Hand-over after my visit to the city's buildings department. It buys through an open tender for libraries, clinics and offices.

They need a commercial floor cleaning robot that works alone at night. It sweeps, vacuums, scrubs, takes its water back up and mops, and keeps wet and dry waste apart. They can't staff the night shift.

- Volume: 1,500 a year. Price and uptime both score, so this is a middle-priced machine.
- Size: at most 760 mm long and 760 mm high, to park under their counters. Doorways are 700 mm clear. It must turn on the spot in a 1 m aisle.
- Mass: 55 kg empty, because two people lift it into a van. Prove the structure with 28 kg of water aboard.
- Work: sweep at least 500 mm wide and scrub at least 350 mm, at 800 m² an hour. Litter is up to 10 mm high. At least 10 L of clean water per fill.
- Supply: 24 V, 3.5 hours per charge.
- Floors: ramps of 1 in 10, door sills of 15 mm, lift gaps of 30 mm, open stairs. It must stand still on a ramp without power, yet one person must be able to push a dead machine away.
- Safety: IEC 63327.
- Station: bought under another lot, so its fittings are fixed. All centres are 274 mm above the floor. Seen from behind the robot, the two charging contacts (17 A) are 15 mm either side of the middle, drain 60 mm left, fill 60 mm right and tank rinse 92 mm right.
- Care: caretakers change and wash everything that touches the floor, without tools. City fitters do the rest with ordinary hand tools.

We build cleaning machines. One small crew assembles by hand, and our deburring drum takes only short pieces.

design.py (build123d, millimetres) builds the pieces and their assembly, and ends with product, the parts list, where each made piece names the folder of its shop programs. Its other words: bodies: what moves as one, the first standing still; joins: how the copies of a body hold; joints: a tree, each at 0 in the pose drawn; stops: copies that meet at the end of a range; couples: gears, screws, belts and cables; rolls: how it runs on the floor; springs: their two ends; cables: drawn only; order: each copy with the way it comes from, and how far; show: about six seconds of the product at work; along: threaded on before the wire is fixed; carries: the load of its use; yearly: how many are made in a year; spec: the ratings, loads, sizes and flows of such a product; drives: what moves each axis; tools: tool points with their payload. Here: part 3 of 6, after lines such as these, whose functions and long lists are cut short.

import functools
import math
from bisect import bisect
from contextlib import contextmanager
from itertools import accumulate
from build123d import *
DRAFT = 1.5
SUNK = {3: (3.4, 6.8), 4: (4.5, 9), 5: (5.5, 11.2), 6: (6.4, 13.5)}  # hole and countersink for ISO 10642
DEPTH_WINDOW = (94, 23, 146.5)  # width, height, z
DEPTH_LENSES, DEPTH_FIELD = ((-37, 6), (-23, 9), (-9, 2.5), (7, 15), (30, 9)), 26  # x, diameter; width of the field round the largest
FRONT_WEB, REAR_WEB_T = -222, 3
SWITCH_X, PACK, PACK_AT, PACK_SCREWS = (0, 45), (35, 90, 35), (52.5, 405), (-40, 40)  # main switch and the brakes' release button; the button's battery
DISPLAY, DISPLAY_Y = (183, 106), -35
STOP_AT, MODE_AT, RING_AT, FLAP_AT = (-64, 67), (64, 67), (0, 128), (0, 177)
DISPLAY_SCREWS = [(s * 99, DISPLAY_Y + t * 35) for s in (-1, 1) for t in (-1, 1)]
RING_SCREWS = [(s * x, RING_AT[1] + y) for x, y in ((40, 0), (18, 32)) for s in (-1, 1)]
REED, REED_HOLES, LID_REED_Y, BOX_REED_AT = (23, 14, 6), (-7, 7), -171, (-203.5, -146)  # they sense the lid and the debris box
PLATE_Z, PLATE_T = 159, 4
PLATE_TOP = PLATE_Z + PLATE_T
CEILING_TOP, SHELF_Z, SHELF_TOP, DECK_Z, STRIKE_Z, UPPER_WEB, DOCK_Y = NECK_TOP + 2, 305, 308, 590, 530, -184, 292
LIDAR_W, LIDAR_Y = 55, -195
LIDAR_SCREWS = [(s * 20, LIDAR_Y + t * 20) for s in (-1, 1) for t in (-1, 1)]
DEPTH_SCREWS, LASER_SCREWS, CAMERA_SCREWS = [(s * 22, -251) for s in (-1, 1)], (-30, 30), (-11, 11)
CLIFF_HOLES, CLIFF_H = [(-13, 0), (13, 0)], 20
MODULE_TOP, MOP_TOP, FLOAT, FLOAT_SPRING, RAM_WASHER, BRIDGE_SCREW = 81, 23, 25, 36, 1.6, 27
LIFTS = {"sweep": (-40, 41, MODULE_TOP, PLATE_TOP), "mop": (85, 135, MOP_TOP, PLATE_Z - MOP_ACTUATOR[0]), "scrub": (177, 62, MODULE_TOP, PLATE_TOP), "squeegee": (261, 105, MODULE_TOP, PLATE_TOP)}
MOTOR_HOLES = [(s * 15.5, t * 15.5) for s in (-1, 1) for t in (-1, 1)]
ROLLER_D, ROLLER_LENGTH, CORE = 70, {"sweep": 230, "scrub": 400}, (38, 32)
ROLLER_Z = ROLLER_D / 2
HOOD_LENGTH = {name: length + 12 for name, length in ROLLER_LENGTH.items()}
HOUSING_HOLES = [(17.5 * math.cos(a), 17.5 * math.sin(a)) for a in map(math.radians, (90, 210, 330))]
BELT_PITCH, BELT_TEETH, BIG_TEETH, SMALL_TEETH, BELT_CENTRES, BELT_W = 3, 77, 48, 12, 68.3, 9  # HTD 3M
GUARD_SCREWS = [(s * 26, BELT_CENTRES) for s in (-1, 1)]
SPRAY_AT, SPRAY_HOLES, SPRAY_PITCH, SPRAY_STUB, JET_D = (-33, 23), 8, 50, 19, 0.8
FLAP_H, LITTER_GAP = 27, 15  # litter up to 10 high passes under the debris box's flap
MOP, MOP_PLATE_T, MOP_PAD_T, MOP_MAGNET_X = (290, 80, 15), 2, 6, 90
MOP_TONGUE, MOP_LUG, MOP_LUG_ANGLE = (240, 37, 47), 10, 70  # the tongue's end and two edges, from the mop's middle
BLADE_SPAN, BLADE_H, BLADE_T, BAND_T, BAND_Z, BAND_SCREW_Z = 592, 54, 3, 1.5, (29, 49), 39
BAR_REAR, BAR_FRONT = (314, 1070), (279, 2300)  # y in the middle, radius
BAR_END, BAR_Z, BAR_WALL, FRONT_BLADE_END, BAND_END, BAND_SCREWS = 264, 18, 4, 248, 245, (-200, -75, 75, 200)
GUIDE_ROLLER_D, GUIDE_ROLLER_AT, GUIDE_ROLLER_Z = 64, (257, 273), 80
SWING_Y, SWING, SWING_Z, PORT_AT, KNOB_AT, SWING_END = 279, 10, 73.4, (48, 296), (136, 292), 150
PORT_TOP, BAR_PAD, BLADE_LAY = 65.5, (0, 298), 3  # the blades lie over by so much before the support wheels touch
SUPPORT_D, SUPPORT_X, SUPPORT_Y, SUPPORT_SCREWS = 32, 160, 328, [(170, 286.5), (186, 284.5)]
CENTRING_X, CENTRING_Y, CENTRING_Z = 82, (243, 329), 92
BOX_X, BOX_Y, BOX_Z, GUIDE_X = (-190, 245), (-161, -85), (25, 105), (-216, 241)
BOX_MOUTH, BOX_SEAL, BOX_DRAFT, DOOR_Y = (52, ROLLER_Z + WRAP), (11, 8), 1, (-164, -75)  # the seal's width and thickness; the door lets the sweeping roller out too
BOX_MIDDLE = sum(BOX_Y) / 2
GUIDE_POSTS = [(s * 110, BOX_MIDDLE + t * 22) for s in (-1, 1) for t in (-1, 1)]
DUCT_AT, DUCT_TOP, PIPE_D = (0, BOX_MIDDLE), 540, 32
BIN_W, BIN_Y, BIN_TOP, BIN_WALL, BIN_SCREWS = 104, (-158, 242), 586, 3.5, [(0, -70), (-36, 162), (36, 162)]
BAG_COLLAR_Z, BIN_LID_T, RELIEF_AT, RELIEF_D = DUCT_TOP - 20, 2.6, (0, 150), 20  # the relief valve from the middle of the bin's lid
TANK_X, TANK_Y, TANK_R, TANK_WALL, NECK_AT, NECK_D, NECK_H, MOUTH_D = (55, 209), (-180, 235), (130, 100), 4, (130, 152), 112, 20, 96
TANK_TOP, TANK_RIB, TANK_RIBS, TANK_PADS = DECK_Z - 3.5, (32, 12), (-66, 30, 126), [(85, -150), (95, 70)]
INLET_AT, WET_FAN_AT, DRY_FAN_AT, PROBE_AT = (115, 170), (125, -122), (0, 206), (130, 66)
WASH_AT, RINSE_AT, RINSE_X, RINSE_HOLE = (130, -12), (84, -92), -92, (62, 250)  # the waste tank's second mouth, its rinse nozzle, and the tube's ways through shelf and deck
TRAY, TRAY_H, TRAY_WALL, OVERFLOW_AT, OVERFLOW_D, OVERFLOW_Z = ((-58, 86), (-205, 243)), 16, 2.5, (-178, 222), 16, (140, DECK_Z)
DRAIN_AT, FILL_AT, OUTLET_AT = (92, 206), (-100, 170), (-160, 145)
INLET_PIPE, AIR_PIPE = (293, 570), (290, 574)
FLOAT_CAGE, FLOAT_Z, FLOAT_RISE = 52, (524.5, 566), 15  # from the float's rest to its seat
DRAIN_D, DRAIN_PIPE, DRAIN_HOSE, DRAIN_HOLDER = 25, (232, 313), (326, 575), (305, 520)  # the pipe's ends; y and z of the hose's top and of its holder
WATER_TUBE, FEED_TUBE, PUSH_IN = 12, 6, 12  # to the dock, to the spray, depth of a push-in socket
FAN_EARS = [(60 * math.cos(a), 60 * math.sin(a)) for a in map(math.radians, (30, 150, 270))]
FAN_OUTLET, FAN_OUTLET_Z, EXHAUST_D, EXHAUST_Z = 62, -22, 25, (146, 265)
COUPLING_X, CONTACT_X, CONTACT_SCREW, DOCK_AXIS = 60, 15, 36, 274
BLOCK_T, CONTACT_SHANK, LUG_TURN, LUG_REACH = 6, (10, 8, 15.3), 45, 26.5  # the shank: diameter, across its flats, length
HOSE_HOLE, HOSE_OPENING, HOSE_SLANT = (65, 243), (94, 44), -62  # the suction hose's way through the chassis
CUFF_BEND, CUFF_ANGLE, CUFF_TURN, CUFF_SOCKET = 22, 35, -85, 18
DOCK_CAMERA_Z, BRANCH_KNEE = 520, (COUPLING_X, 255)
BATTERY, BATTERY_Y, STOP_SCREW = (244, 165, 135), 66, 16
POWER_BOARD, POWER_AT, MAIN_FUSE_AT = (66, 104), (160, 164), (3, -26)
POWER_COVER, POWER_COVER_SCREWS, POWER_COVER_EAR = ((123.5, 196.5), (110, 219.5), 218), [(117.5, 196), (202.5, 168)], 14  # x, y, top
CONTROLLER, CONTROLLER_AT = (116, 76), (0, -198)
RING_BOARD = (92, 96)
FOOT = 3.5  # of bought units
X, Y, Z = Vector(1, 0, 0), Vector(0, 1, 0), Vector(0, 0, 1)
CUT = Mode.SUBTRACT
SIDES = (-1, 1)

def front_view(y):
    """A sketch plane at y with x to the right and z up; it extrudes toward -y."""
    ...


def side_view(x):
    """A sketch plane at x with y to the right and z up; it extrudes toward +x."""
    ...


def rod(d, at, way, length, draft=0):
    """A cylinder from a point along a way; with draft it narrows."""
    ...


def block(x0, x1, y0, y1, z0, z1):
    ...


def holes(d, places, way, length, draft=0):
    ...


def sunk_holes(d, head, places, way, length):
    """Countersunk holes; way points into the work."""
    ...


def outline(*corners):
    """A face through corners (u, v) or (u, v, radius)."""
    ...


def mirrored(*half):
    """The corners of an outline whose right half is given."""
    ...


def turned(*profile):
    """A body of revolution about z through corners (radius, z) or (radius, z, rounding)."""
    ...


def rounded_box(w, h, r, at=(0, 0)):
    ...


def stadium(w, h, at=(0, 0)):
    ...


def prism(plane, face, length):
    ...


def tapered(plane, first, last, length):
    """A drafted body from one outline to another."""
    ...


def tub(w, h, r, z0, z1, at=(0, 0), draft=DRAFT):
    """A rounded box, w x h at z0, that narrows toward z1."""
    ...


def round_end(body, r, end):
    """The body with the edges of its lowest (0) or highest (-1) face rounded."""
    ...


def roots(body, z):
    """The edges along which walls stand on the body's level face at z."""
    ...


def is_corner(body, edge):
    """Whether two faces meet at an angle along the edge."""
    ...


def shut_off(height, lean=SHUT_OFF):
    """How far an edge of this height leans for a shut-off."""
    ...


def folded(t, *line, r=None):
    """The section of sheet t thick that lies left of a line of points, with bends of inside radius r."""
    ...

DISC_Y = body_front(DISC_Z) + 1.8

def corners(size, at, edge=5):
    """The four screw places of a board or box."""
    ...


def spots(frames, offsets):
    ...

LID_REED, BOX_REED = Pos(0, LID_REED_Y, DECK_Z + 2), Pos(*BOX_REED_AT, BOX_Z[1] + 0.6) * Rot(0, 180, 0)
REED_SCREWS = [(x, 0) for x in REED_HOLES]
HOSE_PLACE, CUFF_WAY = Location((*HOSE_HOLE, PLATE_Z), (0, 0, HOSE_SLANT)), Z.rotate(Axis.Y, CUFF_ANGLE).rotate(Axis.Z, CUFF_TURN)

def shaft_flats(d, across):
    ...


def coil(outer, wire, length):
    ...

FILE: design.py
HOUSING = [(9.9, 0), (22, 0), (22, 5), (13, 5), (13, 12.5), (12.5, 13), (8.2, 13), (8.2, 10), (9.5, 10), (9.5, 0.4)]  # for two bearings 6800; z runs inward from the plate


def make_bearing_housing():
    with BuildPart() as housing:
        add(turned(*HOUSING))
        holes(3, [(*at, 0) for at in HOUSING_HOLES], Z, 5)
    return housing.part


def stub_profile(outboard):
    return [(0, -outboard), (4.5, -outboard), (5, 0.5 - outboard), (5, -1.05), (4, -1.05), (4, 0), (5, 0), (5, 10), (6.3, 10), (6.3, 14), (7, 14), (7, 27), (6, 28), (0, 28)]


DRIVE_STUB, IDLE_STUB, DOG_Z = 22, 3, 22


def stub(outboard):
    with BuildPart() as shaft:
        add(turned(*stub_profile(outboard)))
        holes(4, [(-8, 0, DOG_Z)], X, 16)
    return shaft.part


def make_drive_stub():
    return stub(DRIVE_STUB)


def make_idle_stub():
    return stub(IDLE_STUB)


def make_roller_plug():
    """Welded into the roller's core; the stub's head and cross pin slide into it."""
    r, z0, z1 = CORE[1] / 2 + 0.04, 16, 28.7
    with BuildPart() as plug:
        add(turned((0, z1 + 2.3), (r - 1, z1 + 2.3), (r - 0.12, z1), (r, z0), (0, z0)))
        with BuildSketch(Plane.XY.offset(z0)):
            Circle(7.2)
            Rectangle(27, 4.4)
        extrude(amount=z1 - z0, taper=0.5, mode=CUT)
        with BuildSketch(Plane.XY.offset(z0)):  # cored out beside the socket
            Circle(r - 2.2)
            Circle(9.3, mode=CUT)
            Rectangle(40, 8.6, mode=CUT)
        extrude(amount=z1 - z0, taper=1, mode=CUT)
    return plug.part


def roller(length):
    """A tufted tube, along z: eight helical rows of bristles."""
    with BuildSketch() as section:
        Circle(CORE[0] / 2)
        with PolarLocations(ROLLER_D / 4, 8):
            Rectangle(ROLLER_D / 2, 4)
        Circle(ROLLER_D / 2, mode=Mode.INTERSECT)
    with BuildPart() as brush:
        add(Solid.extrude_linear_with_rotation(section.face().moved(Pos(0, 0, -length / 2)), (0, 0, 0), (0, 0, length), length / 4))
        holes(CORE[1], [(0, 0, -length / 2)], Z, length)
    return brush.part

def make_roller_motor():
    with BuildPart() as motor:
        add([prism(Plane.XY, outline(*mirrored((17, -21), (21, -17), (21, 17), (17, 21))), 70), rod(22, (0, 0, 0), -Z, 2)])
        holes(5.04, [(0, 0, -2)], Z, 22)
        holes(3, [(x, y, 0) for x, y in MOTOR_HOLES], Z, 7)
    return motor.part


def make_roller_motor_shaft():
    with BuildPart() as shaft:
        add(rod(5, (0, 0, 19.9), -Z, 19.9 + DRIVE_STUB))
    return shaft.part


def pitch_radius(teeth):
    return teeth * BELT_PITCH / (2 * math.pi)


BELT_TILT = math.asin((pitch_radius(BIG_TEETH) - pitch_radius(SMALL_TEETH)) / BELT_CENTRES)
BELT_RUN = BELT_CENTRES * math.cos(BELT_TILT)


def on_belt(s, h):
    """The point s along the belt from where it leaves the big pulley, h outside the pitch line; the small pulley stands at +y."""
    r1, r2, a = pitch_radius(BIG_TEETH), pitch_radius(SMALL_TEETH), BELT_TILT
    wrap = r2 * (math.pi - 2 * a)
    if s < BELT_RUN:
        u, v = (r1 + h) * math.sin(a) + s * math.cos(a), (r1 + h) * math.cos(a) - s * math.sin(a)
    elif s < BELT_RUN + wrap:
        t = math.pi / 2 - a - (s - BELT_RUN) / r2
        u, v = BELT_CENTRES + (r2 + h) * math.cos(t), (r2 + h) * math.sin(t)
    elif s < 2 * BELT_RUN + wrap:
        s -= BELT_RUN + wrap
        u, v = BELT_CENTRES + (r2 + h) * math.sin(a) - s * math.cos(a), -(r2 + h) * math.cos(a) - s * math.sin(a)
    else:
        t = a - math.pi / 2 - (s - 2 * BELT_RUN - wrap) / r1
        u, v = (r1 + h) * math.cos(t), (r1 + h) * math.sin(t)
    return v, u


def make_belt():
    tooth = [(-1, -0.38), (-0.5, -1.4), (0.5, -1.4), (1, -0.38)]
    turns = [0, BELT_RUN, BELT_RUN + pitch_radius(SMALL_TEETH) * (math.pi - 2 * BELT_TILT)]
    turns += [turns[2] + BELT_RUN, BELT_PITCH * BELT_TEETH]
    back = lambda s: on_belt(s % turns[4], 0.8)
    with BuildPart() as belt:
        with BuildSketch(Plane.XY.offset(-BELT_W / 2)):
            with BuildLine():
                for k in (0, 2):
                    Line(back(turns[k]), back(turns[k + 1]))
                    ThreePointArc(back(turns[k + 1]), back((turns[k + 1] + turns[k + 2]) / 2), back(turns[k + 2]))
            make_face()
            add(outline(*[on_belt((k + 0.5) * BELT_PITCH + u, h) for k in range(BELT_TEETH) for u, h in tooth]), mode=CUT)
        extrude(amount=BELT_W)
    return belt.part


def pulley(teeth, bore, hub, meshed):
    """An HTD 3M pulley with a set screw in its hub; meshed is the point where a belt tooth lies in it."""
    r = pitch_radius(teeth) - 0.42
    with BuildPart() as wheel:
        with BuildSketch(Plane.XY.offset(-5)):
            Circle(r)
            with PolarLocations(r - 0.15, teeth, math.degrees(math.atan2(meshed[1], meshed[0]))):
                Circle(1.1, mode=CUT)
        extrude(amount=10)
        add([rod(2 * r + 4.5, (0, 0, 5), Z, 1), rod(2 * r + 4.5, (0, 0, -5), -Z, 1), rod(hub, (0, 0, 6), Z, 6)])
        holes(bore, [(0, 0, -6)], Z, 18)
        holes(3, [(0, 0, 9)], X, hub)
    return wheel.part


def make_big_pulley():
    return pulley(BIG_TEETH, 10, 22, on_belt((BELT_TEETH - 9.5) * BELT_PITCH, 0))


def make_small_pulley():
    u, v = on_belt((round(BELT_RUN / BELT_PITCH) + 2.5) * BELT_PITCH, 0)
    return pulley(SMALL_TEETH, 5, 15, (u, v - BELT_CENTRES))


def guard_outline(inset):
    """Round the big pulley, and square round the motor's screws."""
    r, half = 28 - inset, 22 - inset
    return outline(*mirrored((r, -r, r - 1), (r, 4, 30), (half, BELT_CENTRES - 24, 30), (half, BELT_CENTRES + 23.5 - inset, 5 - inset)))


def guard_body(inset):
    """Its top slopes, to clear the covers when the deck is lifted."""
    top = BELT_CENTRES + 12 - inset / 3
    body = tapered(Plane.XY, guard_outline(inset), guard_outline(inset + 0.5), 22 - inset)
    body -= prism(side_view(-40), outline((top - 12, 22 - inset), (top, 22 - inset, 8 - inset), (top + 15, 12 - inset), (top + 15, 24), (top - 12, 24)), 80)
    return body.fillet(2.7 - inset, [edge for edge in body.edges() if edge.bounding_box().min.Z > 1 and is_corner(body, edge)])


def make_belt_guard():
    with BuildPart() as guard:
        add([guard_body(0), prism(Plane.XY, stadium(2 * GUARD_SCREWS[1][0] + 10, 12, (0, BELT_CENTRES)), 2)])
        add(guard_body(1.8), mode=CUT)
        holes(3.4, [(*at, 0) for at in GUARD_SCREWS], Z, 2)
    return guard.part


SPRAY_X = (-HOOD_LENGTH["scrub"] / 2 - SPRAY_STUB, HOOD_LENGTH["scrub"] / 2 + 3)
SPRAY_JETS = [(k - (SPRAY_HOLES - 1) / 2) * SPRAY_PITCH for k in range(SPRAY_HOLES)]


def make_spray_tube():
    with BuildPart() as tube:
        add(rod(8, (SPRAY_X[0], 0, 0), X, SPRAY_X[1] - SPRAY_X[0]))
        holes(6, [(SPRAY_X[0], 0, 0)], X, SPRAY_X[1] - SPRAY_X[0])
        holes(JET_D, [(x, 0, 0) for x in SPRAY_JETS], -Z, 5)
    return tube.part


def flap(name):
    with BuildPart() as strip:
        with BuildSketch():
            RectangleRounded(ROLLER_LENGTH[name], FLAP_H, 2)
        extrude(amount=2)
    return strip.part


def make_sweep_flap():
    """One hangs behind the sweeping roller and turns the litter up into the hood; one hangs from the debris box, clear of the litter, so that the air comes in low."""
    return flap("sweep")


def make_splash_flap():
    """It closes the scrubbing hood's front down to the floor. Drawn from the roller's axis; its bead slides in the hood's groove, and the cap keeps it there."""
    half, low = HOOD_LENGTH["scrub"] / 2 - 0.5, 2 - ROLLER_Z
    with BuildPart() as strip:
        add(prism(side_view(-half), outline((-42, low), (-40, low), (-40, -14), (-38, -14), (-38, -10), (-42, -10)), 2 * half))
    return strip.part


def make_mop_carrier():
    length, w, h = MOP
    x = LIFTS["mop"][1]
    with BuildPart() as carrier:
        add(prism(side_view(-length / 2), rounded_box(w, h, 1, (0, -h / 2)), length))
        add(block(-length, length, 2 - w / 2, w / 2 - 2, 2 - h, -2), mode=CUT)
        holes(4.5, [(s * BRIDGE_SCREW, 0, 0) for s in SIDES], -Z, 2)
        holes(5.5, [(u, 0, 0) for u in (-x, 0, x)], -Z, 2)
        holes(14, [(0, 0, -h)], Z, 2)  # for a socket spanner
        holes(11, [(s * u, 0, -h) for s in SIDES for u in (x, BRIDGE_SCREW)], Z, 2)
        holes(MAGNET_D + 0.1, [(s * MOP_MAGNET_X, 0, -h) for s in SIDES], Z, 2)
    return carrier.part


def make_mop_plate():
    """It carries the pad and hangs on the carrier's magnets. Four flared lugs centre it and take the floor's drag; its tongue lies behind the right tyre."""
    (length, w, _), t, (end, near, far), a = MOP, MOP_PLATE_T, MOP_TONGUE, math.radians(MOP_LUG_ANGLE)
    u, v = length / 2, w / 2
    lug = lambda edge: folded(t, (edge - 1, 0), (edge + 3, 0), (edge + 3 + MOP_LUG * math.cos(a), MOP_LUG * math.sin(a)))
    with BuildPart() as plate:
        add(prism(Plane.XY, outline((-u, -v, 6), (u, -v, 6), (u, near, 6), (end - 2 * t, near), (end - 2 * t, far), (u - 20, far, 10), (u - 40, v, 10), (-u, v, 6)), t))
        for turn in (0, 180):
            add([Rot(0, 0, turn) * prism(side_view(-40), lug(v), 80), Rot(0, 0, turn) * prism(front_view(20), lug(u), 40)])
        add(prism(front_view(far), folded(t, (end - 2 * t - 1, 0), (end, 0), (end, 16)), far - near))  # finger grip
        add([prism(Plane.XY, rounded_box(64, 52, 8, (s * 40, 0)), t) for s in SIDES], mode=CUT)  # lightening
    return plate.part


def make_mop_pad():
    with BuildPart() as pad:
        with BuildSketch():
            RectangleRounded(MOP[0] + 10, MOP[1] + 4, 8)
        extrude(amount=MOP_PAD_T)
    return pad.part


# ---------------------------------------------------------------- squeegee

def on_arc(arc, x, out=0, z=0):
    """The point of one of the bar's two faces at x, moved out along its radius, and that radius' direction."""
    y, r = arc
    way = Vector(x, math.sqrt(r * r - x * x)) / r
    return Vector(0, y - r, z) + way * (r + out), way


def bar_plan(inset):
    end = BAR_END - inset
    rear, front = [[on_arc(arc, x * arc[1] / (arc[1] + out), out)[0] for x in (-end, 0, end)] for arc, out in ((BAR_REAR, -inset), (BAR_FRONT, inset))]
    return Face(Wire([Edge.make_three_point_arc(*front), Edge.make_line(front[2], rear[2]), Edge.make_three_point_arc(*rear[::-1]), Edge.make_line(rear[0], front[0])]))


BAR_BOSSES = [((s * x, y, top), d) for s in SIDES for (x, y), top, d in ((GUIDE_ROLLER_AT, GUIDE_ROLLER_Z, 6), *[(at, SWING_Z, 5) for at in (KNOB_AT, *SUPPORT_SCREWS)])]  # top, thread
BAR_SCREWS = [(arc, x, way) for arc, way in ((BAR_REAR, 1), (BAR_FRONT, -1)) for x in BAND_SCREWS]


def bar_cores(more=0):
    """They hollow the bosses from below."""
    return [rod(6 + more, (x, y, BLADE_H - BAR_WALL - 0.5), Z, {5: 3, 6: 8}[d] + more, 3) for (x, y, _), d in BAR_BOSSES]


def bar_ribs(less=0):
    """They lengthen the threads of the bands' screws"""
    top = BLADE_H - BAR_WALL + 1
    return [Plane(at, z_dir=Z, x_dir=radius) * tub(5.4 - less, 9 - less, 1.5, 0, BAND_SCREW_Z - 7 - top + less, draft=1) for arc, x, way in BAR_SCREWS for at, radius in [on_arc(arc, x, -way * 4.8, top)]]


def squeegee_bar_casting():
    h, bosses = BLADE_H - BAR_Z, BAR_BOSSES + [((*BAR_PAD, SWING_Z), 6)]  # the swing plate presses on the pad
    with BuildPart() as bar:
        add(tapered(Plane.XY.offset(BAR_Z), bar_plan(-0.2), bar_plan(0.3), h))
        add([rod(13, (x, y, BLADE_H - 1), Z, top - BLADE_H + 1, 1) for (x, y, top), _ in bosses] + [rod(PIPE_D, (*PORT_AT, BLADE_H - 1), Z, PORT_TOP - BLADE_H + 1, 1)])
        channel = tapered(Plane.XY.offset(BAR_Z), bar_plan(BAR_WALL - 0.7), bar_plan(BAR_WALL), h - BAR_WALL)
        add(channel.fillet(1, channel.faces().sort_by(Axis.Z)[-1].edges()), mode=CUT)
        add(bar_cores(), mode=CUT)
        add([rod(d - 1.4, at, -Z, {5: 15, 6: 17}[d], 1) for at, d in bosses] + [rod(25, (*PORT_AT, BLADE_H - BAR_WALL - 2), Z, 29, 1)], mode=CUT)
        add(bar_ribs())
    return bar.part


def make_squeegee_bar():
    with BuildPart() as bar:
        add(squeegee_bar_casting())
        for at, d in BAR_BOSSES:
            holes(d, [at], -Z, 14)
            holes({5: 4.2, 6: 5}[d], [at], -Z, 17)
        for arc, x, way in BAR_SCREWS:
            at, radius = on_arc(arc, x, way, BAND_SCREW_Z)
            holes(4, [at], -way * radius, 9)
    return bar.part


def curved_strip(arc, out, t, end, z0, z1):
    """A strip t thick whose concave face lies out behind one of the bar's faces, with holes for the band's screws."""
    near, far = [[on_arc(arc, x, o, z0)[0] for x in (-end, 0, end)] for o in (out, out + t)]
    with BuildPart() as strip:
        with BuildSketch(Plane.XY.offset(z0)):
            with BuildLine():
                for points in (near, far):
                    ThreePointArc(*[(p.X, p.Y) for p in points])
                for k in (0, 2):
                    Line((near[k].X, near[k].Y), (far[k].X, far[k].Y))
            make_face()
        extrude(amount=z1 - z0)
        for x in BAND_SCREWS:
            at, radius = on_arc(arc, x, out - 1, BAND_SCREW_Z)
            holes(4.5, [at], radius, t + 2)
    return strip.part


# Strips: arc, offset, thickness, half span, bottom, top
STRIPS = {"rear blade": (BAR_REAR, 0, BLADE_T, BLADE_SPAN / 2 - 0.7, 0, BLADE_H), "rear band": (BAR_REAR, BLADE_T, BAND_T, BAND_END, *BAND_Z),
          "front blade": (BAR_FRONT, -BLADE_T, BLADE_T, FRONT_BLADE_END, 0, BLADE_H - 2), "front band": (BAR_FRONT, -BLADE_T - BAND_T, BAND_T, BAND_END, *BAND_Z)}
BLADE_NOTCHES, NOTCH = [60 * k for k in range(-3, 4)], (6, 5)  # they let water and air in


def make_rear_blade():
    return curved_strip(*STRIPS["rear blade"])


def make_rear_band():
    return curved_strip(*STRIPS["rear band"])


def make_front_band():
    return curved_strip(*STRIPS["front band"])


def make_front_blade():
    with BuildPart() as blade:
        add(curved_strip(*STRIPS["front blade"]))
        for x in BLADE_NOTCHES:
            at, radius = on_arc(BAR_FRONT, x, -5)
            add(Plane(at, z_dir=Z, x_dir=radius) * block(0, 7, -NOTCH[0] / 2, NOTCH[0] / 2, 0, NOTCH[1]), mode=CUT)
    return blade.part


def make_guide_roller():
    r = GUIDE_ROLLER_D / 2
    with BuildPart() as wheel:
        add(turned((4.1, 0.1), (9.5, 0.1), (9.7, 9), (r - 3.2, 9, 3), (r - 2.8, -1), (r - 0.6, -1), (r, 4), (r - 0.4, 12, 6), (7.1, 12), (6.9, 5.9), (4.1, 5.9)))
    return wheel.part


def make_roller_cap():
    """Welded onto the guide roller; a hexagon key reaches the screw through it."""
    r = GUIDE_ROLLER_D / 2 - 3
    with BuildPart() as cap:
        add(turned((2.6, 0), (r, 0), (r - 0.1, 0.8), (r - 3.5, 2.6, 4), (2.7, 3)))
    return cap.part


SUPPORT_Z = SUPPORT_D / 2 + BLADE_LAY
SUPPORT_WHEEL = [(4.1, 0.1), (SUPPORT_D / 2 - 1.5, 0.1), (SUPPORT_D / 2, 1.6), (SUPPORT_D / 2, 10.4), (SUPPORT_D / 2 - 1.5, 11.9), (4.1, 11.9)]


def make_support_wheel():
    with BuildPart() as wheel:
        add(turned(*SUPPORT_WHEEL))
    return wheel.part


def support_bracket(s):
    x, top, y0, y1 = SUPPORT_X, SWING_Z + 3, SUPPORT_Y - 12, SUPPORT_Y + 12
    (_, near), (far_x, far) = SUPPORT_SCREWS
    with BuildPart() as bracket:
        add(prism(Plane.XY.offset(SWING_Z), outline((x + 3, near - 7, 4), (far_x + 7, far - 7, 5), (far_x + 7, far + 8, 8), (x + 14, y1, 4), (x + 3, y1)), 3))
        add(prism(front_view(y1), folded(3, (x + 6, top), (x - 3, top), (x - 3, SWING_Z - 6)), y1 - y0))
        add(prism(side_view(x - 3), outline((y0, SWING_Z - 5), (y0, SUPPORT_Z - 10, 9), (y1, SUPPORT_Z - 10, 9), (y1, SWING_Z - 5)), 3))
        holes(6.1, [(x, SUPPORT_Y, SUPPORT_Z)], -X, 3)
        holes(5.5, [(*at, SWING_Z) for at in SUPPORT_SCREWS], Z, 3)
        if s < 0:
            mirror(about=Plane.YZ, mode=Mode.REPLACE)
    return bracket.part


def make_support_bracket_left():
    return support_bracket(-1)


def make_support_bracket_right():
    return support_bracket(1)


def make_squeegee_carrier():
    y, x, top, _ = LIFTS["squeegee"]
    front, tab = y - 11, CENTRING_Y[0]
    with BuildPart() as carrier:
        add(prism(Plane.XY.offset(top - 3), outline(*mirrored((x + 10, front, 5), (x + 10, y + 11, 5), (24, y + 11, 6), (12, SWING_Y + 13, 9))), 3))
        holes(PIPE_D + 14, [(PORT_AT[0] + 2, PORT_AT[1] - 5, top)], -Z, 3)  # room for the hose's elbow as it swings
        for s in SIDES:  # tabs for the centring springs
            add(prism(side_view(s * CENTRING_X - 7), folded(3, (tab, CENTRING_Z + 7), (tab, top - 3), (front + 1, top - 3)), 14))
            holes(3.4, [(s * CENTRING_X, tab, CENTRING_Z)], Y, 3)
            sunk_holes(*SUNK[4], [(s * BRIDGE_SCREW, y, top - 3)], Z, 3)
            holes(5.5, [(s * x, y, top)], -Z, 3)
        holes(6.1, [(0, SWING_Y, top)], -Z, 3)
        holes(5, [(0, y, top)], -Z, 3)
    return carrier.part


def make_swing_plate():
    """Its front edge stops at the guide rods' screws. Two knobs clamp the bar in slots that open to the rear, so that a bar which snags is pulled off."""
    y, x, *_ = LIFTS["squeegee"]
    a, nose, back, (kx, ky), (px, py) = math.radians(SWING), SWING_Y - 13, CENTRING_Y[1] - 8, KNOB_AT, PORT_AT
    front = SWING_Y + x * math.sin(a) + (y - SWING_Y) * math.cos(a) + 4.25
    wing = mirrored((82, front, 5), (SWING_END, front, 5), (SWING_END, ky + 12, 4), (kx - 14, ky + 12, 6), (kx - 32, back, 6))
    slot = lambda d, u, v: prism(Plane.XY.offset(SWING_Z), Pos(u, v + 25) * Rot(0, 0, 90) * stadium(50 + d, d), 3)
    with BuildPart() as plate:
        add(prism(Plane.XY.offset(SWING_Z), outline((px - 16, nose, 6), (px - 10, nose - 10, 6), (px + 24, nose - 10, 6), *wing, (-66, nose, 8)), 3))
        for s in SIDES:
            add(prism(side_view(s * CENTRING_X - 7), folded(3, (back - 1, SWING_Z), (CENTRING_Y[1], SWING_Z), (CENTRING_Y[1], CENTRING_Z + 7)), 14))
            holes(3.4, [(s * CENTRING_X, CENTRING_Y[1], CENTRING_Z)], -Y, 3)
        holes(8.2, [(0, SWING_Y, SWING_Z)], Z, 3)
        add([slot(PIPE_D + 7, px, py), *[slot(5.5, s * kx, ky) for s in SIDES]], mode=CUT)
    return plate.part


# ---------------------------------------------------------------- debris, dust and water

def box_tub(inset, z0=BOX_Z[0]):
    return round_end(tub(BOX_X[1] - BOX_X[0] - 2 * inset, BOX_Y[1] - BOX_Y[0] - 9 - 2 * inset, 7 - inset, BOX_Z[1], z0 + inset, (sum(BOX_X) / 2, BOX_MIDDLE), BOX_DRAFT), 3 - inset, 0)


BOX_BACK = Pos(0, BOX_Y[1] - 4.5, BOX_Z[1]) * Rot(-BOX_DRAFT, 0, 0) * Pos(0, 0, -BOX_Z[1])  # the wall toward the roller


def box_mouth():
    low, high = BOX_MOUTH
    edge = lambda more: rounded_box(ROLLER_LENGTH["sweep"] + more, high - low + more, 4, (0, (low + high) / 2))
    return tapered(front_view(BOX_Y[1] - 2), edge(0.4), edge(0), 10)


def debris_box_moulding():
    with BuildPart() as box:
        add([box_tub(0), prism(Plane.XY.offset(BOX_Z[1] - 3), rounded_box(BOX_X[1] - BOX_X[0] - 6, BOX_Y[1] - BOX_Y[0], 3, (sum(BOX_X) / 2, BOX_MIDDLE)), 3)])  # its rim is the runner
        fillet([edge for edge in box.edges() if abs(edge.center().Z - BOX_Z[1] + 3) < 0.01 and edge.length > 100 and abs(edge.center().Y - BOX_MIDDLE) < 35], 1)
        add(tub(2.4, 44, 1, BOX_Z[0] + 1, BOX_Z[0] - 4, (BOX_X[1] - 7, BOX_MIDDLE), 1))  # finger pull
        fillet(roots(box.part, BOX_Z[0]), 1)
        add([box_tub(2), box_mouth()], mode=CUT)
    return box.part


MAGNET_D, MAGNET_H, BOX_MAGNETS = 10, 3, [(BOX_MIDDLE, 90), (-144, 95)]  # y and z of the catch, and of the reed sensor's magnet


def make_debris_box():
    with BuildPart() as box:
        add(debris_box_moulding())
        holes(MAGNET_D + 0.1, [(BOX_X[0] - 1, *at) for at in BOX_MAGNETS], X, 5)
    return box.part


def make_box_seal():
    """It closes the gap between the box's mouth and the sweeping hood, so that the blower draws through the roller."""
    (w, t), half, top = BOX_SEAL, ROLLER_LENGTH["sweep"] / 2 + 1, BOX_MOUTH[1] + 0.5
    with BuildPart() as seal:
        with BuildSketch():
            add(outline(*mirrored((half + w, top + w, 4), (half + w, BOX_Z[0] + 1, 2), (half, BOX_Z[0] + 1, 2), (half, top, 3))))
        extrude(amount=t)
    return seal.part


BOX_GUIDE = mirrored((40.5, 4), (40.5, -5), (34.5, -5), (34.5, -3), (38.4, -3), (38.4, 0.6))


def make_box_guide():
    """A profile that is the box's lid and its rails; drawn from the middle of the box's rim."""
    with BuildPart() as guide:
        add(prism(side_view(GUIDE_X[0]), outline(*BOX_GUIDE), GUIDE_X[1] - GUIDE_X[0]))
        sunk_holes(*SUNK[5], [(x, y - BOX_MIDDLE, 0.6) for x, y in GUIDE_POSTS], Z, 3.4)
        holes(PIPE_D + 0.2, [(DUCT_AT[0], 0, 0)], Z, 4)
        holes(4.5, [(BOX_X[0] - STOP_SCREW, 0, 0)], Z, 4)
        holes(3, [(x, y - BOX_MIDDLE, 0) for x, y in spots([BOX_REED], REED_SCREWS)], Z, 4)
    return guide.part


def pipe(length):
    return coil(PIPE_D, 2, length)


def make_dust_duct():
    return pipe(DUCT_TOP - BOX_Z[1] - 1)


def make_standpipe():
    return pipe(INLET_PIPE[1] - INLET_PIPE[0])


def make_drain_pipe():
    return coil(DRAIN_D, 2, DRAIN_PIPE[1] - DRAIN_PIPE[0])


def make_exhaust_pipe():
    return coil(EXHAUST_D, 1.5, EXHAUST_Z[1] - EXHAUST_Z[0])


def bin_tub(inset):
    return round_end(tub(BIN_W - 2 * inset, BIN_Y[1] - BIN_Y[0] - 2 * inset, 14 - inset, BIN_TOP, SHELF_TOP + inset, (0, sum(BIN_Y) / 2), 0.7), 1.5 * BIN_WALL - inset, 0)


def make_dust_bin():
    with BuildPart() as tank:
        add(bin_tub(0))
        add(bin_tub(BIN_WALL), mode=CUT)
        holes(40, [(*at, SHELF_TOP) for at in (DUCT_AT, DRY_FAN_AT)], Z, BIN_WALL)
        holes(4.5, [(*at, SHELF_TOP) for at in BIN_SCREWS], Z, BIN_WALL)
    return tank.part


def bin_mouth(inset, z0=0, z1=-10):
    return tub(BIN_W - 2 * (BIN_WALL + inset), BIN_Y[1] - BIN_Y[0] - 2 * (BIN_WALL + inset), 14 - BIN_WALL - inset, z0, z1, draft=0.7)


def make_bin_lid():
    """Its lip, with the foam tape round it, is pushed into the bin's mouth."""
    with BuildPart() as lid:
        add([prism(Plane.XY, rounded_box(BIN_W + 2, BIN_Y[1] - BIN_Y[0] + 2, 14), BIN_LID_T), bin_mouth(2), tub(2.4, 120, 1, 2, 16, draft=1)])
        fillet(roots(lid.part, 0) + roots(lid.part, BIN_LID_T), BIN_LID_T / 2)
        add(round_end(bin_mouth(4, -10, 0), BIN_LID_T / 2, -1), mode=CUT)
        holes(RELIEF_D, [(*RELIEF_AT, 0)], Z, BIN_LID_T)
    return lid.part


def make_bin_seal():
    """At its free thickness of 3, in a gap of 2."""
    with BuildPart() as tape:
        add(bin_mouth(-1, -BIN_LID_T / 2, -10))
        add(bin_mouth(2), mode=CUT)
    return tape.part


def make_dust_bag():
    """It folds round the duct and over the filter; its collar lies a finger's length under the bin's mouth."""
    w, low, (x, y) = BIN_W - 14, SHELF_TOP + 7, DUCT_AT
    body = lambda t: cased(w - 2 * t, 332 - 2 * t, 260 - 2 * t, 10 - t, (0, 16), low + t) + cased(w - 2 * t, 100 - 2 * t, 70 - 2 * t, 10 - t, (0, 182), low + 190 + t)
    fold = lambda t: cased(42 + 2 * t, 100 + 2 * t, BAG_COLLAR_Z + t, 18 + t, (x, y - 29))
    with BuildPart() as bag:
        add(body(0) - fold(0))
        add(body(1) - fold(1), mode=CUT)
        add(rod(40, (x, y, BAG_COLLAR_Z - 5), Z, 6))
        holes(PIPE_D - 1, [(x, y, BAG_COLLAR_Z - 5)], Z, 7)
    return bag.part


def make_dust_filter():
    with BuildPart() as cartridge:
        add(turned((13, -18), (16, -18), (16, 6), (21, 6), (21, 190, 3), (0, 190), (0, 186), (13, 186)))
    return cartridge.part


TANK_MOUTHS = {-1: [(-NECK_AT[0], NECK_AT[1])], 1: [NECK_AT, WASH_AT]}


@functools.cache
def tank_body(s, inset):
    """Upright ribs stiffen its flat walls against water and suction."""
    (x0, x1), (y0, y1), (r0, r1), (w, deep) = TANK_X, TANK_Y, TANK_R, TANK_RIB
    rib = lambda x, y, way: [(x, y - way * w / 2, 14), (x - way * deep, y, 6), (x, y + way * w / 2, 14)]
    rim = [(x0, y0, 16), (x1, y0, r0), *rib(x1, TANK_RIBS[1], 1), (x1, y1, r1), (x0, y1, 16), *[c for y in TANK_RIBS[::-1] for c in rib(x0, y, -1)]]
    plan = outline(*[(s * x, y, r) for x, y, r in rim])
    with BuildPart() as tank:
        add(prism(Plane.XY.offset(SHELF_TOP + inset), Face(plan.outer_wire().offset_2d(-inset)) if inset else plan, TANK_TOP - SHELF_TOP - 2 * inset))
        fillet(tank.faces().filter_by(Axis.Z).edges(), 10 - inset)
        r = NECK_D / 2 - inset
        neck = turned((0, -1), (NECK_D / 2 + 3.5, -1), (NECK_D / 2 + 3.5, 0), (r, 0, 3 + inset), (r, NECK_H, 6 - inset), (0, NECK_H))
        add([Pos(*at, TANK_TOP - inset) * neck for at in TANK_MOUTHS[s]])
    return tank.part


def tank_moulding(s):
    return tank_body(s, 0) - tank_body(s, TANK_WALL)


TANK_VENTS = [Vector(0, 1).rotate(Axis.Z, 45 * k) for k in range(-1, 3)]  # the ways in which the clean tank's neck breathes, and overflows into the tray
VENT_D, VENT_Z = 6, TANK_TOP + 11.5
TANK_PORTS = {-1: [(20, FILL_AT), (20, OUTLET_AT)], 1: [(40, INLET_AT), (40, WET_FAN_AT), (32, DRAIN_AT)]}


def vent(way):
    return Vector(*TANK_MOUTHS[-1][0], VENT_Z) + way * (NECK_D / 2)


def tank(s):
    with BuildPart() as vessel:
        add(tank_moulding(s))
        holes(MOUTH_D, on(TANK_TOP + 2, TANK_MOUTHS[s]), Z, NECK_H)
        holes(12, [(s * PROBE_AT[0], PROBE_AT[1], TANK_TOP)], -Z, 6)
        if s < 0:
            for way in TANK_VENTS:
                holes(VENT_D, [vent(way)], -way, 6)
        else:
            holes(FLOAT_CAGE + 6, [(*WET_FAN_AT, TANK_TOP)], -Z, 6)
            holes(20, [(*RINSE_AT, TANK_TOP)], -Z, 6)
        for d, at in TANK_PORTS[s]:
            holes(d, [(*at, SHELF_TOP)], Z, 6)
    return vessel.part


def make_clean_tank():
    return tank(-1)


def make_waste_tank():
    return tank(1)


def make_tank_cap():
    """A rubber bung, at its free size: its skirt of 4 is squeezed by 0.7 in the tank's mouth."""
    r = MOUTH_D / 2 + 0.7
    with BuildPart() as cap:
        add(turned((0, -7), (r - 4.2, -7), (r - 4, 4), (r + 6, 4), (r + 6, 0), (r, 0), (r - 0.1, -8), (r - 2, -12), (0, -12)))
        add(tub(2 * r - 6, 5, 1, -7.5, 4, draft=1))  # grip
    return cap.part


def tray_shape(inset, z0, z1):
    """It widens upward."""
    (x0, y0), (x1, y1) = TRAY
    plan = outline((x0, y0, 36), (x0, y1, 16), (x1 + 26, y1, 14), (x1 + 8, y1 - 34, 40), (x1, y1 - 72, 60), (x1, y0, 36))
    rims = [Face(plan.outer_wire().offset_2d(-inset - (TRAY_H - up) * math.tan(math.radians(DRAFT)) - 0.01)) for up in (z0, z1)]
    return tapered(Plane.XY.offset(DECK_Z + 2 + z0), *rims, z1 - z0)


def make_spill_tray():
    """Of rubber, at its free sizes. It grips the clean tank's neck, and leads a spill or an overflow into the pipe, which ends under the chassis."""
    floor, r = DECK_Z + 2, OVERFLOW_D / 2
    with BuildPart() as tray:
        add([tray_shape(0, 0, TRAY_H), rod(OVERFLOW_D + 4, (*OVERFLOW_AT, floor), -Z, 12, 1)])
        add(tray_shape(TRAY_WALL, TRAY_WALL, TRAY_H), mode=CUT)
        holes(NECK_D - 1.2, on(floor, TANK_MOUTHS[-1]), Z, TRAY_WALL)
        add(Pos(*OVERFLOW_AT, OVERFLOW_Z[1]) * turned((0, -10), (r - 0.15, -10), (r - 0.3, 0), (r - 1.5, 0), (r - 1.4, 2 + TRAY_WALL), (0, 2 + TRAY_WALL)), mode=CUT)
    return tray.part


def make_overflow_pipe():
    return coil(OVERFLOW_D, 1.5, OVERFLOW_Z[1] - OVERFLOW_Z[0])


BASKET_Z, BASKET_D, BASKET_H = 520, 92, 66
BASKET_PIPE, BASKET_SLEEVE = (INLET_AT[0] - NECK_AT[0], INLET_AT[1] - NECK_AT[1]), INLET_PIPE[1] - BASKET_Z


def make_basket():
    """Its sleeve hangs on the end of the inlet standpipe; it catches what the squeegee picks up."""
    r = BASKET_D / 2
    with BuildPart() as basket:
        add(turned((0, 0), (r - 1.2, 0), (r, BASKET_H), (r - 1.8, BASKET_H), (r - 3, 2), (0, 2)))
        add(rod(PIPE_D + 5.4, (*BASKET_PIPE, 1), Z, BASKET_SLEEVE + 1, 0.6))
        holes(PIPE_D + 1.4, [(*BASKET_PIPE, 0)], Z, BASKET_SLEEVE, 0.6)
        holes(PIPE_D - 4, [(*BASKET_PIPE, BASKET_SLEEVE)], Z, 2)
        spots = [Vector(7 * u, 7 * v) for u in range(-5, 6) for v in range(-5, 6)]
        holes(4, [p for p in spots if p.length < r - 7 and (p - Vector(*BASKET_PIPE)).length > PIPE_D / 2 + 6], Z, 2)
    return basket.part


def make_contact_block():
    """One lies before the dock's face and one behind it. They keep the contacts from turning, and the lugs off the metal."""
    d, across, _ = CONTACT_SHANK
    with BuildPart() as insulator:
        with BuildSketch():
            RectangleRounded(86, 30, 4)
            add([Pos(s * CONTACT_X, 0) * shaft_flats(d + 0.2, across + 0.2) for s in SIDES], mode=CUT)
            with Locations([(s * CONTACT_SCREW, 0) for s in SIDES]):
                Circle(2.25, mode=CUT)
        extrude(amount=BLOCK_T)
    return insulator.part


SHANK_R, SHOULDER = CONTACT_SHANK[0] / 2, CONTACT_SHANK[2]
CONTACT = [(0, -4), (9.5, -4), (10, -3.5), (10, 0), (SHANK_R, 0), (SHANK_R, SHOULDER), (2.3, SHOULDER), (2.3, SHOULDER + 2), (3, SHOULDER + 2), (3, SHOULDER + 12.4), (2.4, SHOULDER + 13), (0, SHOULDER + 13)]


def make_charging_contact():
    """Its shoulder stands proud of the inner block: the nut clamps washer, lug and spring washer on brass, with no plastic between."""
    with BuildPart() as contact:
        add(turned(*CONTACT))
        add([block(-SHANK_R, SHANK_R, *sorted((s * CONTACT_SHANK[1] / 2, s * 2 * SHANK_R)), 0, SHOULDER) for s in SIDES], mode=CUT)
    return contact.part


# ---------------------------------------------------------------- boards

def board(size, screws, at=(0, 0)):
    with BuildPart() as blank:
        with BuildSketch():
            with Locations(at):
                RectangleRounded(*size, 2)
            with Locations(screws):
                Circle(1.6, mode=CUT)
        extrude(amount=1.6)
    return blank.part


def make_power_board():
    with BuildPart() as plate:
        add(board(POWER_BOARD, corners(POWER_BOARD, (0, 0))))
        holes(2.4, [(*MAIN_FUSE_AT, 0)], Z, 2)  # for the fuse holder's peg
    return plate.part


def power_cover_shape(inset=0):
    (x0, x1), (y0, y1), top = POWER_COVER
    arch = outline((x0 + inset, PLATE_TOP - inset), (x1 - inset, PLATE_TOP - inset), (x1 - 1 - inset, top - inset, 5 - inset), (x0 + 1 + inset, top - inset, 5 - inset))
    lean = shut_off(top - PLATE_TOP + 4)
    ends = outline((y0, PLATE_TOP - 3), (y1, PLATE_TOP - 3), (y1 - lean, top + 1), (y0 + lean, top + 1))
    return (prism(front_view(y1), arch, y1 - y0) & prism(side_view(x0), ends, x1 - x0)).solid()


def make_power_cover():
    """A roof over the power board; the cables leave by its open ends, where two lips turn drips aside."""
    (x0, x1), (y0, y1), top = POWER_COVER
    with BuildPart() as cover:
        add([power_cover_shape(), *[tub(POWER_COVER_EAR, POWER_COVER_EAR, 3, PLATE_TOP, PLATE_TOP + 2.2, at) for at in POWER_COVER_SCREWS]])
        add([tub(x1 - x0 - 10, 2, 0.8, top - 1, top + 3, ((x0 + x1) / 2, y)) for y in (y0 + 5.5, y1 - 5.5)])
        add(power_cover_shape(2.2), mode=CUT)
        holes(4.5, [(*at, PLATE_TOP) for at in POWER_COVER_SCREWS], Z, 3)
    return cover.part


def make_controller_board():
    return board(CONTROLLER, corners(CONTROLLER, (0, 0)))


RING_BOARD_AT, RING_BOARD_SCREWS = (0, 12), [(x, y - RING_AT[1]) for x, y in RING_SCREWS]


def make_ring_board():
    return board(RING_BOARD, RING_BOARD_SCREWS, RING_BOARD_AT)


# ---------------------------------------------------------------- bought units

def unit(solids, cuts=()):
    with BuildPart() as bought:
        add(solids)
        if cuts:
            add(cuts, mode=CUT)
    return bought.part


def cased(w, h, tall, r=4, at=(0, 0), z=0):
    return prism(Plane.XY.offset(z), rounded_box(w, h, r, at), tall)


def footed(solids, length, width, screws):
    """A unit on a foot with two holes."""
    return unit([cased(length, width, FOOT), *solids], [rod(4.5, (*at, 0), Z, FOOT) for at in screws])


def make_battery():
    w, h, tall = BATTERY
    body = prism(side_view(-w / 2), rounded_box(h, tall, 3, (0, tall / 2)), w)
    return unit([body], [block(w / 2 - 8, w / 2, 45, 75, 85, 105), *[cased(24, 90, 18, 6, (s * 90, 0), tall - 18) for s in SIDES]])  # socket and two grips


def make_lidar():
    return unit([cased(LIDAR_W, LIDAR_W, 9, 9), turned((0, 9), (25, 9), (22, 14), (22, 22), (24, 24), (21, 46, 3), (0, 46))], [rod(3, (x, y - LIDAR_Y, 0), Z, 6) for x, y in LIDAR_SCREWS])


def make_depth_camera():
    """Drawn from the middle of its top face's screws."""
    z = DEPTH_WINDOW[2] - PLATE_Z
    return unit([prism(front_view(5), rounded_box(88, 25, 6, (0, -12.5)), 28), *[rod(d - 1, (x, -23, z), -Y, 4) for x, d in DEPTH_LENSES]], [rod(3, (x, 0, 0), -Z, 6) for x, _ in DEPTH_SCREWS])

def make_line_laser():
    return unit([prism(front_view(0), rounded_box(78, 16, 4), 20)], [rod(3, (x, 0, 0), -Y, 7) for x in LASER_SCREWS])


def make_front_camera():
    reach = FRONT_WEB - DISC_Y
    return unit([prism(front_view(0), rounded_box(30, 30, 3), 14), rod(14, (0, -14, 0), -Y, reach - 14.5), rod(9.8, (0, -14, 0), -Y, reach - 11.6)], [rod(3, (x, 0, 0), -Y, 7) for x in CAMERA_SCREWS])


def make_dock_camera():
    return unit([prism(front_view(0), rounded_box(30, 30, 3), 14), rod(10, (0, 0, 0), Y, 10)], [rod(3, (x, 0, 0), -Y, 7) for x in CAMERA_SCREWS])


def cliff_sensor(tilt):
    """Its lens looks along z, or is tilted toward -y."""
    lens = Z.rotate(Axis.X, tilt)
    return footed([cased(14, 16, CLIFF_H), rod(6, (0, 0, CLIFF_H - 7), lens, 11)], 38, 12, CLIFF_HOLES)


def make_reed_sensor():
    return unit([cased(*REED, 1)], [rod(3.2, (x, 0, 0), Z, REED[2]) for x in REED_HOLES])


def make_computer():
    fins = [block(x - 1.5, x + 1.5, -46, 46, 40, 50) for x in range(-45, 46, 10)]
    return unit([cased(108, 116, 2), cased(104, 94, 40), *fins], [rod(3.4, (*at, 0), Z, 2) for at in corners((108, 116), (0, 0))])


def make_wheel_driver():
    return footed([cased(60, 96, 28)], 60, 126, [(0, -56), (0, 56)])


def make_contactor():
    return footed([rod(40, (0, 0, 0), Z, 44), *[rod(6, (s * 10, 0, 44), Z, 8) for s in SIDES]], 40, 68, [(0, -28), (0, 28)])


def make_pump():
    ports = lambda d, start, length: [rod(d, (s * 8, -start, 18), -Y, length) for s in SIDES]
    return unit(footed([cased(34, 36, 30), rod(30, (0, 0, 30), Z, 32), *ports(11, 0, 28)], 60, 36, [(-24, 0), (24, 0)]), ports(FEED_TUBE, 28 - PUSH_IN, PUSH_IN))


def make_water_valve():
    return unit(footed([cased(24, 24, 44), rod(11, (0, -24, 12), Y, 48)], 52, 24, [(-20, 0), (20, 0)]), [rod(FEED_TUBE, (0, s * 24, 12), -s * Y, PUSH_IN) for s in SIDES])


def make_blower():
    """It hangs from z = 0, with its inlet on top and its outlet toward +x."""
    ears = [Rot(0, 0, math.degrees(math.atan2(y, x))) * prism(Plane.XY.offset(-FOOT), stadium(34, 14, (50, 0)), FOOT) for x, y in FAN_EARS]
    return unit([turned((0, 0), (52, 0), (52, -42, 8), (34, -42), (34, -76, 4), (0, -76)), rod(28, (0, 0, FAN_OUTLET_Z), X, FAN_OUTLET), *ears],
                [rod(PIPE_D, (0, 0, 0), -Z, 15), rod(PIPE_D + 4, (0, 0, 0), -Z, 4, 30), rod(26, (0, 0, 0), -Z, 33), rod(23, (0, 0, FAN_OUTLET_Z), X, FAN_OUTLET), *[rod(4.5, (*at, 0), -Z, FOOT) for at in FAN_EARS]])


def make_exhaust_elbow():
    """Of rubber, at its free sizes: it is pushed onto the blower's outlet toward -y, and the pipe hangs in it."""
    stop = EXHAUST_Z[1] - SHELF_Z - FAN_OUTLET_Z
    return unit([rod(33, (0, 0, 17), -Z, 31 - stop), rod(32, (0, 0, 0), -Y, 21)], [rod(23, (0, 0, 13), -Z, 13 - stop), rod(22, (0, 0, 0), -Y, 12), rod(27.3, (0, -12, 0), -Y, 9), rod(EXHAUST_D - 0.7, (0, 0, stop), -Z, 14)])


def make_exhaust_silencer():
    """Its rubber neck is pushed onto the pipe; the air leaves all round, through foam between two discs."""
    r = EXHAUST_D / 2 - 0.35
    return unit([turned((0, -14), (30, -14), (30, 10), (r, 10), (r, 0), (r - 1.2, 0), (r - 1.2, -11), (0, -11))], [Rot(0, 0, turn) * block(-31, 31, -4, 4, -11, -1) for turn in range(0, 180, 45)])


def make_hose_cuff():
    """Of rubber, at its free sizes: it grips a spigot below z = 0; above, it is screwed onto the suction hose's spiral."""
    r = PIPE_D / 2
    return unit([turned((r - 0.7, -11), (r + 2.5, -11), (r + 2.5, 12), (14, 12), (14, 0), (r - 0.7, 0))])


def make_hose_elbow():
    """A cuff like it, on the squeegee's port; it turns the hose toward the opening in the chassis."""
    r, knee = PIPE_D / 2, Vector(0, 0, CUFF_BEND)
    mitre = Plane(knee, z_dir=Z + CUFF_WAY)
    bent = lambda d, foot, reach: [rod(d, (0, 0, foot), Z, 2 * CUFF_BEND - foot).split(mitre, Keep.BOTTOM), rod(d, knee + CUFF_WAY * reach, -CUFF_WAY, reach + CUFF_BEND).split(mitre, Keep.TOP)]
    return unit(bent(PIPE_D + 5, -11, CUFF_SOCKET), [*bent(25, 0, CUFF_SOCKET), rod(PIPE_D - 1.4, (0, 0, 0), -Z, 11), rod(28, knee + CUFF_WAY * CUFF_SOCKET, -CUFF_WAY, 12)])


def make_hose_guard():
    """At its free sizes; it lines the chassis's edge with a round bead."""
    rim = lambda grow, z0, z1: prism(Plane.XY.offset(z0), stadium(*[size + 2 * grow for size in HOSE_OPENING]), z1 - z0)
    with BuildPart() as guard:
        add([rim(0.25, 0, PLATE_T + 1.5), rim(2.5, -1.5, 0)])
        add(rim(-2, -1.5, PLATE_T + 1.5), mode=CUT)
        fillet([edge for face in guard.faces().filter_by(Axis.Z) for wire in face.inner_wires() for edge in wire.edges() if abs(edge.center().Z) > 1], 1.4)
    return guard.part


def grommet(bore, outside, length, flange):
    """Of rubber, at its free sizes; its flange bears on z = 0."""
    r, rim = outside / 2, outside / 2 + 2.5
    return unit([turned((bore / 2, -flange), (rim, -flange), (rim, 0), (r, 0), (r, length - 0.5), (r - 0.5, length), (bore / 2, length))])


def tank_elbow(tube):
    """Its barbed stem is pushed through the grommet; a collet grips the tube."""
    return unit([turned((0, 9), (6.5, 9), (7.4, 6), (7, 6), (7, -3), (9, -3), (9, -27), (0, -27)), rod(tube + 5, (0, 0, -18), Y, 19)],
                [rod(11, (0, 0, 9), -Z, 34), rod(tube - 2, (0, 0, -18), Y, 19), rod(tube, (0, 19, -18), -Y, PUSH_IN)])


RINSE_KNEE = (RINSE_HOLE[0], -40)
RINSE_WAY = (Vector(RINSE_KNEE) - Vector(RINSE_AT)).normalized()


def make_rinse_nozzle():
    """Its head hangs in the waste tank and sprays all round while the station drains it; a check valve in it holds the blower's suction."""
    axis = Vector(0, 0, 18)
    return unit([turned((0, -36), (6.5, -36, 3), (6.5, -9), (7.4, -6), (7, -6), (7, 3), (9, 3), (9, 25), (0, 25)), rod(FEED_TUBE + 5, axis, RINSE_WAY, 19)],
                [rod(8, (0, 0, -33), Z, 54), rod(FEED_TUBE - 2, axis, RINSE_WAY, 19), rod(FEED_TUBE, axis + RINSE_WAY * 19, -RINSE_WAY, PUSH_IN),
                 *[Rot(0, 0, turn) * rod(1.2, (-8, 0, -28), X, 16) for turn in range(0, 180, 60)]])


BRANCH_WAY = (Vector(BRANCH_KNEE) - Vector(DRAIN_AT)).normalized()


def make_drain_elbow():
    """Its stem ends flush with the tank's floor. Its socket takes the drain pipe, and its branch the tube to the dock."""
    axis, r, reach = Vector(0, 0, DOCK_AXIS - SHELF_TOP), DRAIN_D / 2, DRAIN_PIPE[0] - DRAIN_AT[1]
    return unit([turned((0, TANK_WALL), (r - 0.5, TANK_WALL), (r, TANK_WALL - 1), (r, -3), (r + 2.5, -3), (r + 2.5, axis.Z - 16), (0, axis.Z - 16)),
                 rod(DRAIN_D + 4.6, axis, Y, reach + 14), rod(WATER_TUBE + 5, axis, BRANCH_WAY, 46)],
                [rod(DRAIN_D - 4, (0, 0, 8), -Z, 19 - axis.Z), rod(DRAIN_D - 4.4, axis, Y, reach), rod(DRAIN_D + 0.1, axis + Y * reach, Y, 14), rod(WATER_TUBE - 2, axis, BRANCH_WAY, 46), rod(WATER_TUBE, axis + BRANCH_WAY * 46, -BRANCH_WAY, PUSH_IN)])


def make_drain_hose():
    """Of rubber, at its free sizes, from its elbow. It is stowed upright with its cap above the water, and bent down to empty the tank."""
    d, top, socket = DRAIN_D + 6, DRAIN_HOSE[1] - DOCK_AXIS, DRAIN_PIPE[1] - DRAIN_HOSE[0]
    return unit([turned((0, -17), (d / 2, -17, 6), (d / 2, top - 20), (d / 2 + 2, top - 20), (d / 2 + 2, top, 2), (0, top)), rod(d - 0.6, (0, 0, 0), -Y, 17 - socket)],
                [rod(DRAIN_D, (0, 0, -12), Z, top + 8), rod(DRAIN_D - 4, (0, 0, 0), -Y, -socket), rod(DRAIN_D - 0.6, (0, socket, 0), -Y, 17)])


def make_hose_clip():
    r = DRAIN_D / 2 + 2.7
    return unit([rod(2 * r + 1.4, (0, 0, 0), Z, 9), rod(8, (-r - 4, -9, 4.5), Y, 18)], [rod(2 * r, (0, 0, 0), Z, 9)])


def make_hose_holder():
    """It is drawn from the hose's axis, and opens toward +y."""
    r, foot = DRAIN_D / 2 + 3, DRAIN_HOLDER[0] - DRAIN_HOSE[0]
    return unit([rod(2 * r + 5, (0, 0, -8), Z, 16), block(-7, 7, foot, 0, -8, 8)],
                [rod(2 * r - 0.3, (0, 0, -8), Z, 16), block(1.2 - r, r - 1.2, 0, 2 * r, -8, 8), rod(3.8, (0, foot, 0), Y, 3), rod(8, (0, foot + 2.5, 0), Y, 8)])


def make_float_cage():
    """It hangs from the waste tank's top over the air standpipe. The air comes in by its meshed slots, and through the seat to the pipe's mouth."""
    r, (low, seat), top = FLOAT_CAGE / 2, FLOAT_Z, TANK_TOP + 1.5
    wall = turned((0, top + 3), (r + 5.5, top + 3), (r + 5.5, top), (r, top), (r, low - 1.5), (r - 1, low - 2.5), (PIPE_D / 2 + 2, low - 2.5), (PIPE_D / 2 + 0.3, low), (r - 1.5, low),
                  (r - 1.5, seat), (r - 4.5, seat), (r - 4.5, seat + 2), (r - 2, seat + 2), (r - 2, top), (0, top))
    return unit([wall], [Rot(0, 0, turn) * block(-r - 1, r + 1, -4, 4, low + 2, seat - 1) for turn in range(0, 180, 30)])


def make_float_ring():
    low, seat = FLOAT_Z
    return unit([rod(FLOAT_CAGE - 4, (0, 0, low), Z, seat - low - FLOAT_RISE)], [rod(PIPE_D + 0.6, (0, 0, low), Z, seat - low)])


def make_relief_valve():
    """It lets air into the dust bin when bag or duct is choked."""
    r = RELIEF_D / 2 + 0.3
    return unit([turned((0, -8), (r - 1, -8), (r, -6), (r, 2.6), (r + 3, 2.6), (r + 3, 7), (r - 3, 7), (r - 3, 0), (0, 0))])


def dock_coupling(tube):
    """It shuts when the station's probe is out; z points out of the robot."""
    return unit([turned((0, PUSH_IN - 20), (tube / 2, PUSH_IN - 20), (tube / 2, -20), (8.5, -20), (8.5, -10), (10, -10), (10, 0), (13, 0), (13, 6), (7, 6), (5, 2), (0, 2))])


def make_spray_elbow():
    """Its collets grip the spray tube along +x, and the feed tube, which leaves upward."""
    return unit([rod(14, (-9, 0, 0), X, 9 + PUSH_IN), rod(11, (-2.5, 0, 0), Z, 8 + PUSH_IN)],
                [rod(8, (0, 0, 0), X, PUSH_IN), rod(6, (-5, 0, 0), X, 5), rod(4, (-2.5, 0, 0), Z, 8), rod(FEED_TUBE, (-2.5, 0, 8), Z, PUSH_IN)])


def make_ring_lug():
    """Crimped on a core of 6 mm2, which leaves along +x."""
    return unit([rod(12, (0, 0, 0), Z, 1), block(0, 12.8, -2.4, 2.4, 0, 1), rod(5.6, (12.2, 0, 2.8), X, 6.2)], [rod(6.4, (0, 0, 0), Z, 1), rod(3.6, (12.2, 0, 2.8), X, 6.2)])


def make_lug_sleeve():
    return unit([rod(6.7, (13, 0, 2.8), X, LUG_REACH - 13)], [rod(5.66, (13, 0, 2.8), X, LUG_REACH - 13)])


def make_spring_washer():
    return unit([ring(6.8, 11.8, 1.6)], [Location((6, 0, 0.8), (30, 0, 0)) * block(-3, 3, -0.2, 0.2, -3, 3)])


def make_tube_plug():
    return unit([turned((0, -7), (2.7, -7), (3, -6.5), (3, 0), (2, 0), (2, -2), (0, -2))])


def make_tact_switch():
    return unit([block(-3, 3, -3, 3, 0, 3.5)], [rod(3.54, (0, 0, 1.2), Z, 2.3)])


def make_tact_plunger():
    return unit([rod(3.5, (0, 0, 1.5), Z, 6.5)])


def make_outer_ring():
    """Of a bearing 6800, with its balls and seals."""
    return unit([turned((6.5, 0.3), (8, 0.3), (8, 0), (9.5, 0), (9.5, 5), (8, 5), (8, 4.7), (6.5, 4.7))])


def make_level_probe():
    return unit([turned((0, -262), (4, -262), (4, 1.5), (9, 1.5), (9, 5), (0, 5))])


def make_display():
    w, h = DISPLAY
    return unit([cased(w - 2, h - 2, 7, 2, z=-11), cased(w - 13, h - 13, 2.8, 2, z=-4), *[cased(16, 10, 1, 2, (math.copysign(w / 2 + 4, x), y - DISPLAY_Y), -9) for x, y in DISPLAY_SCREWS]], [rod(3.2, (x, y - DISPLAY_Y, -9), Z, 1) for x, y in DISPLAY_SCREWS])


def make_stop_body():
    return unit([turned((0, -30), (7, -30), (7, -14), (8, -14), (8, 0), (11.5, 0), (11.5, 3), (6.02, 3), (6.02, -9), (0, -9))])


def make_stop_head():
    return unit([turned((0, -5), (6, -5), (6, 7), (13, 7), (14.8, 9), (15, 16, 2), (0, 17))])


def make_mode_body():
    return unit([turned((0, -28), (8.5, -28), (8.5, -14), (9.5, -14), (9.5, 0), (11, 0), (10.5, 3), (8.5, 3), (8.5, 1), (5.6, 1), (5.6, -6), (0, -6))])


def make_mode_lamp():
    return unit([turned((5.6, 1), (8.5, 1), (8.5, 3.2), (5.6, 3.2))])


def make_mode_key():
    return unit([rod(11.1, (0, 0, -3.5), Z, 6.9)])


def make_main_switch():
    return unit([turned((0, -22), (8.5, -22), (8.5, -14), (9.5, -14), (9.5, 0), (11, 0), (10.5, 2), (7, 2), (7, 4), (0, 4))])


def make_release_battery():
    """Drawn from the middle of the face that lies on the rear upright."""
    return unit([prism(front_view(0), rounded_box(*PACK[:2], 4), PACK[2])], [rod(3, (0, 0, z), -Y, 7) for z in PACK_SCREWS])


def make_speaker():
    return unit([turned((0, 2), (17, 0.6), (17, 0), (20, 0), (20, 2), (10, 5.5), (0, 5.5))])


def make_star_knob():
    """DIN 6336, 25 across, with an M5 stud."""
    dents = [rod(8, (14 * math.cos(k * 2 * math.pi / 7), 14 * math.sin(k * 2 * math.pi / 7), 7), Z, 10) for k in range(7)]
    return unit([turned((0, -16), (2.5, -16), (2.5, 0), (5, 0), (5, 8), (12.5, 8), (12.5, 16, 2), (0, 16))], dents)


def ring(bore, outside, tall):
    return unit([turned((bore / 2, 0), (outside / 2, 0), (outside / 2, tall), (bore / 2, tall))])
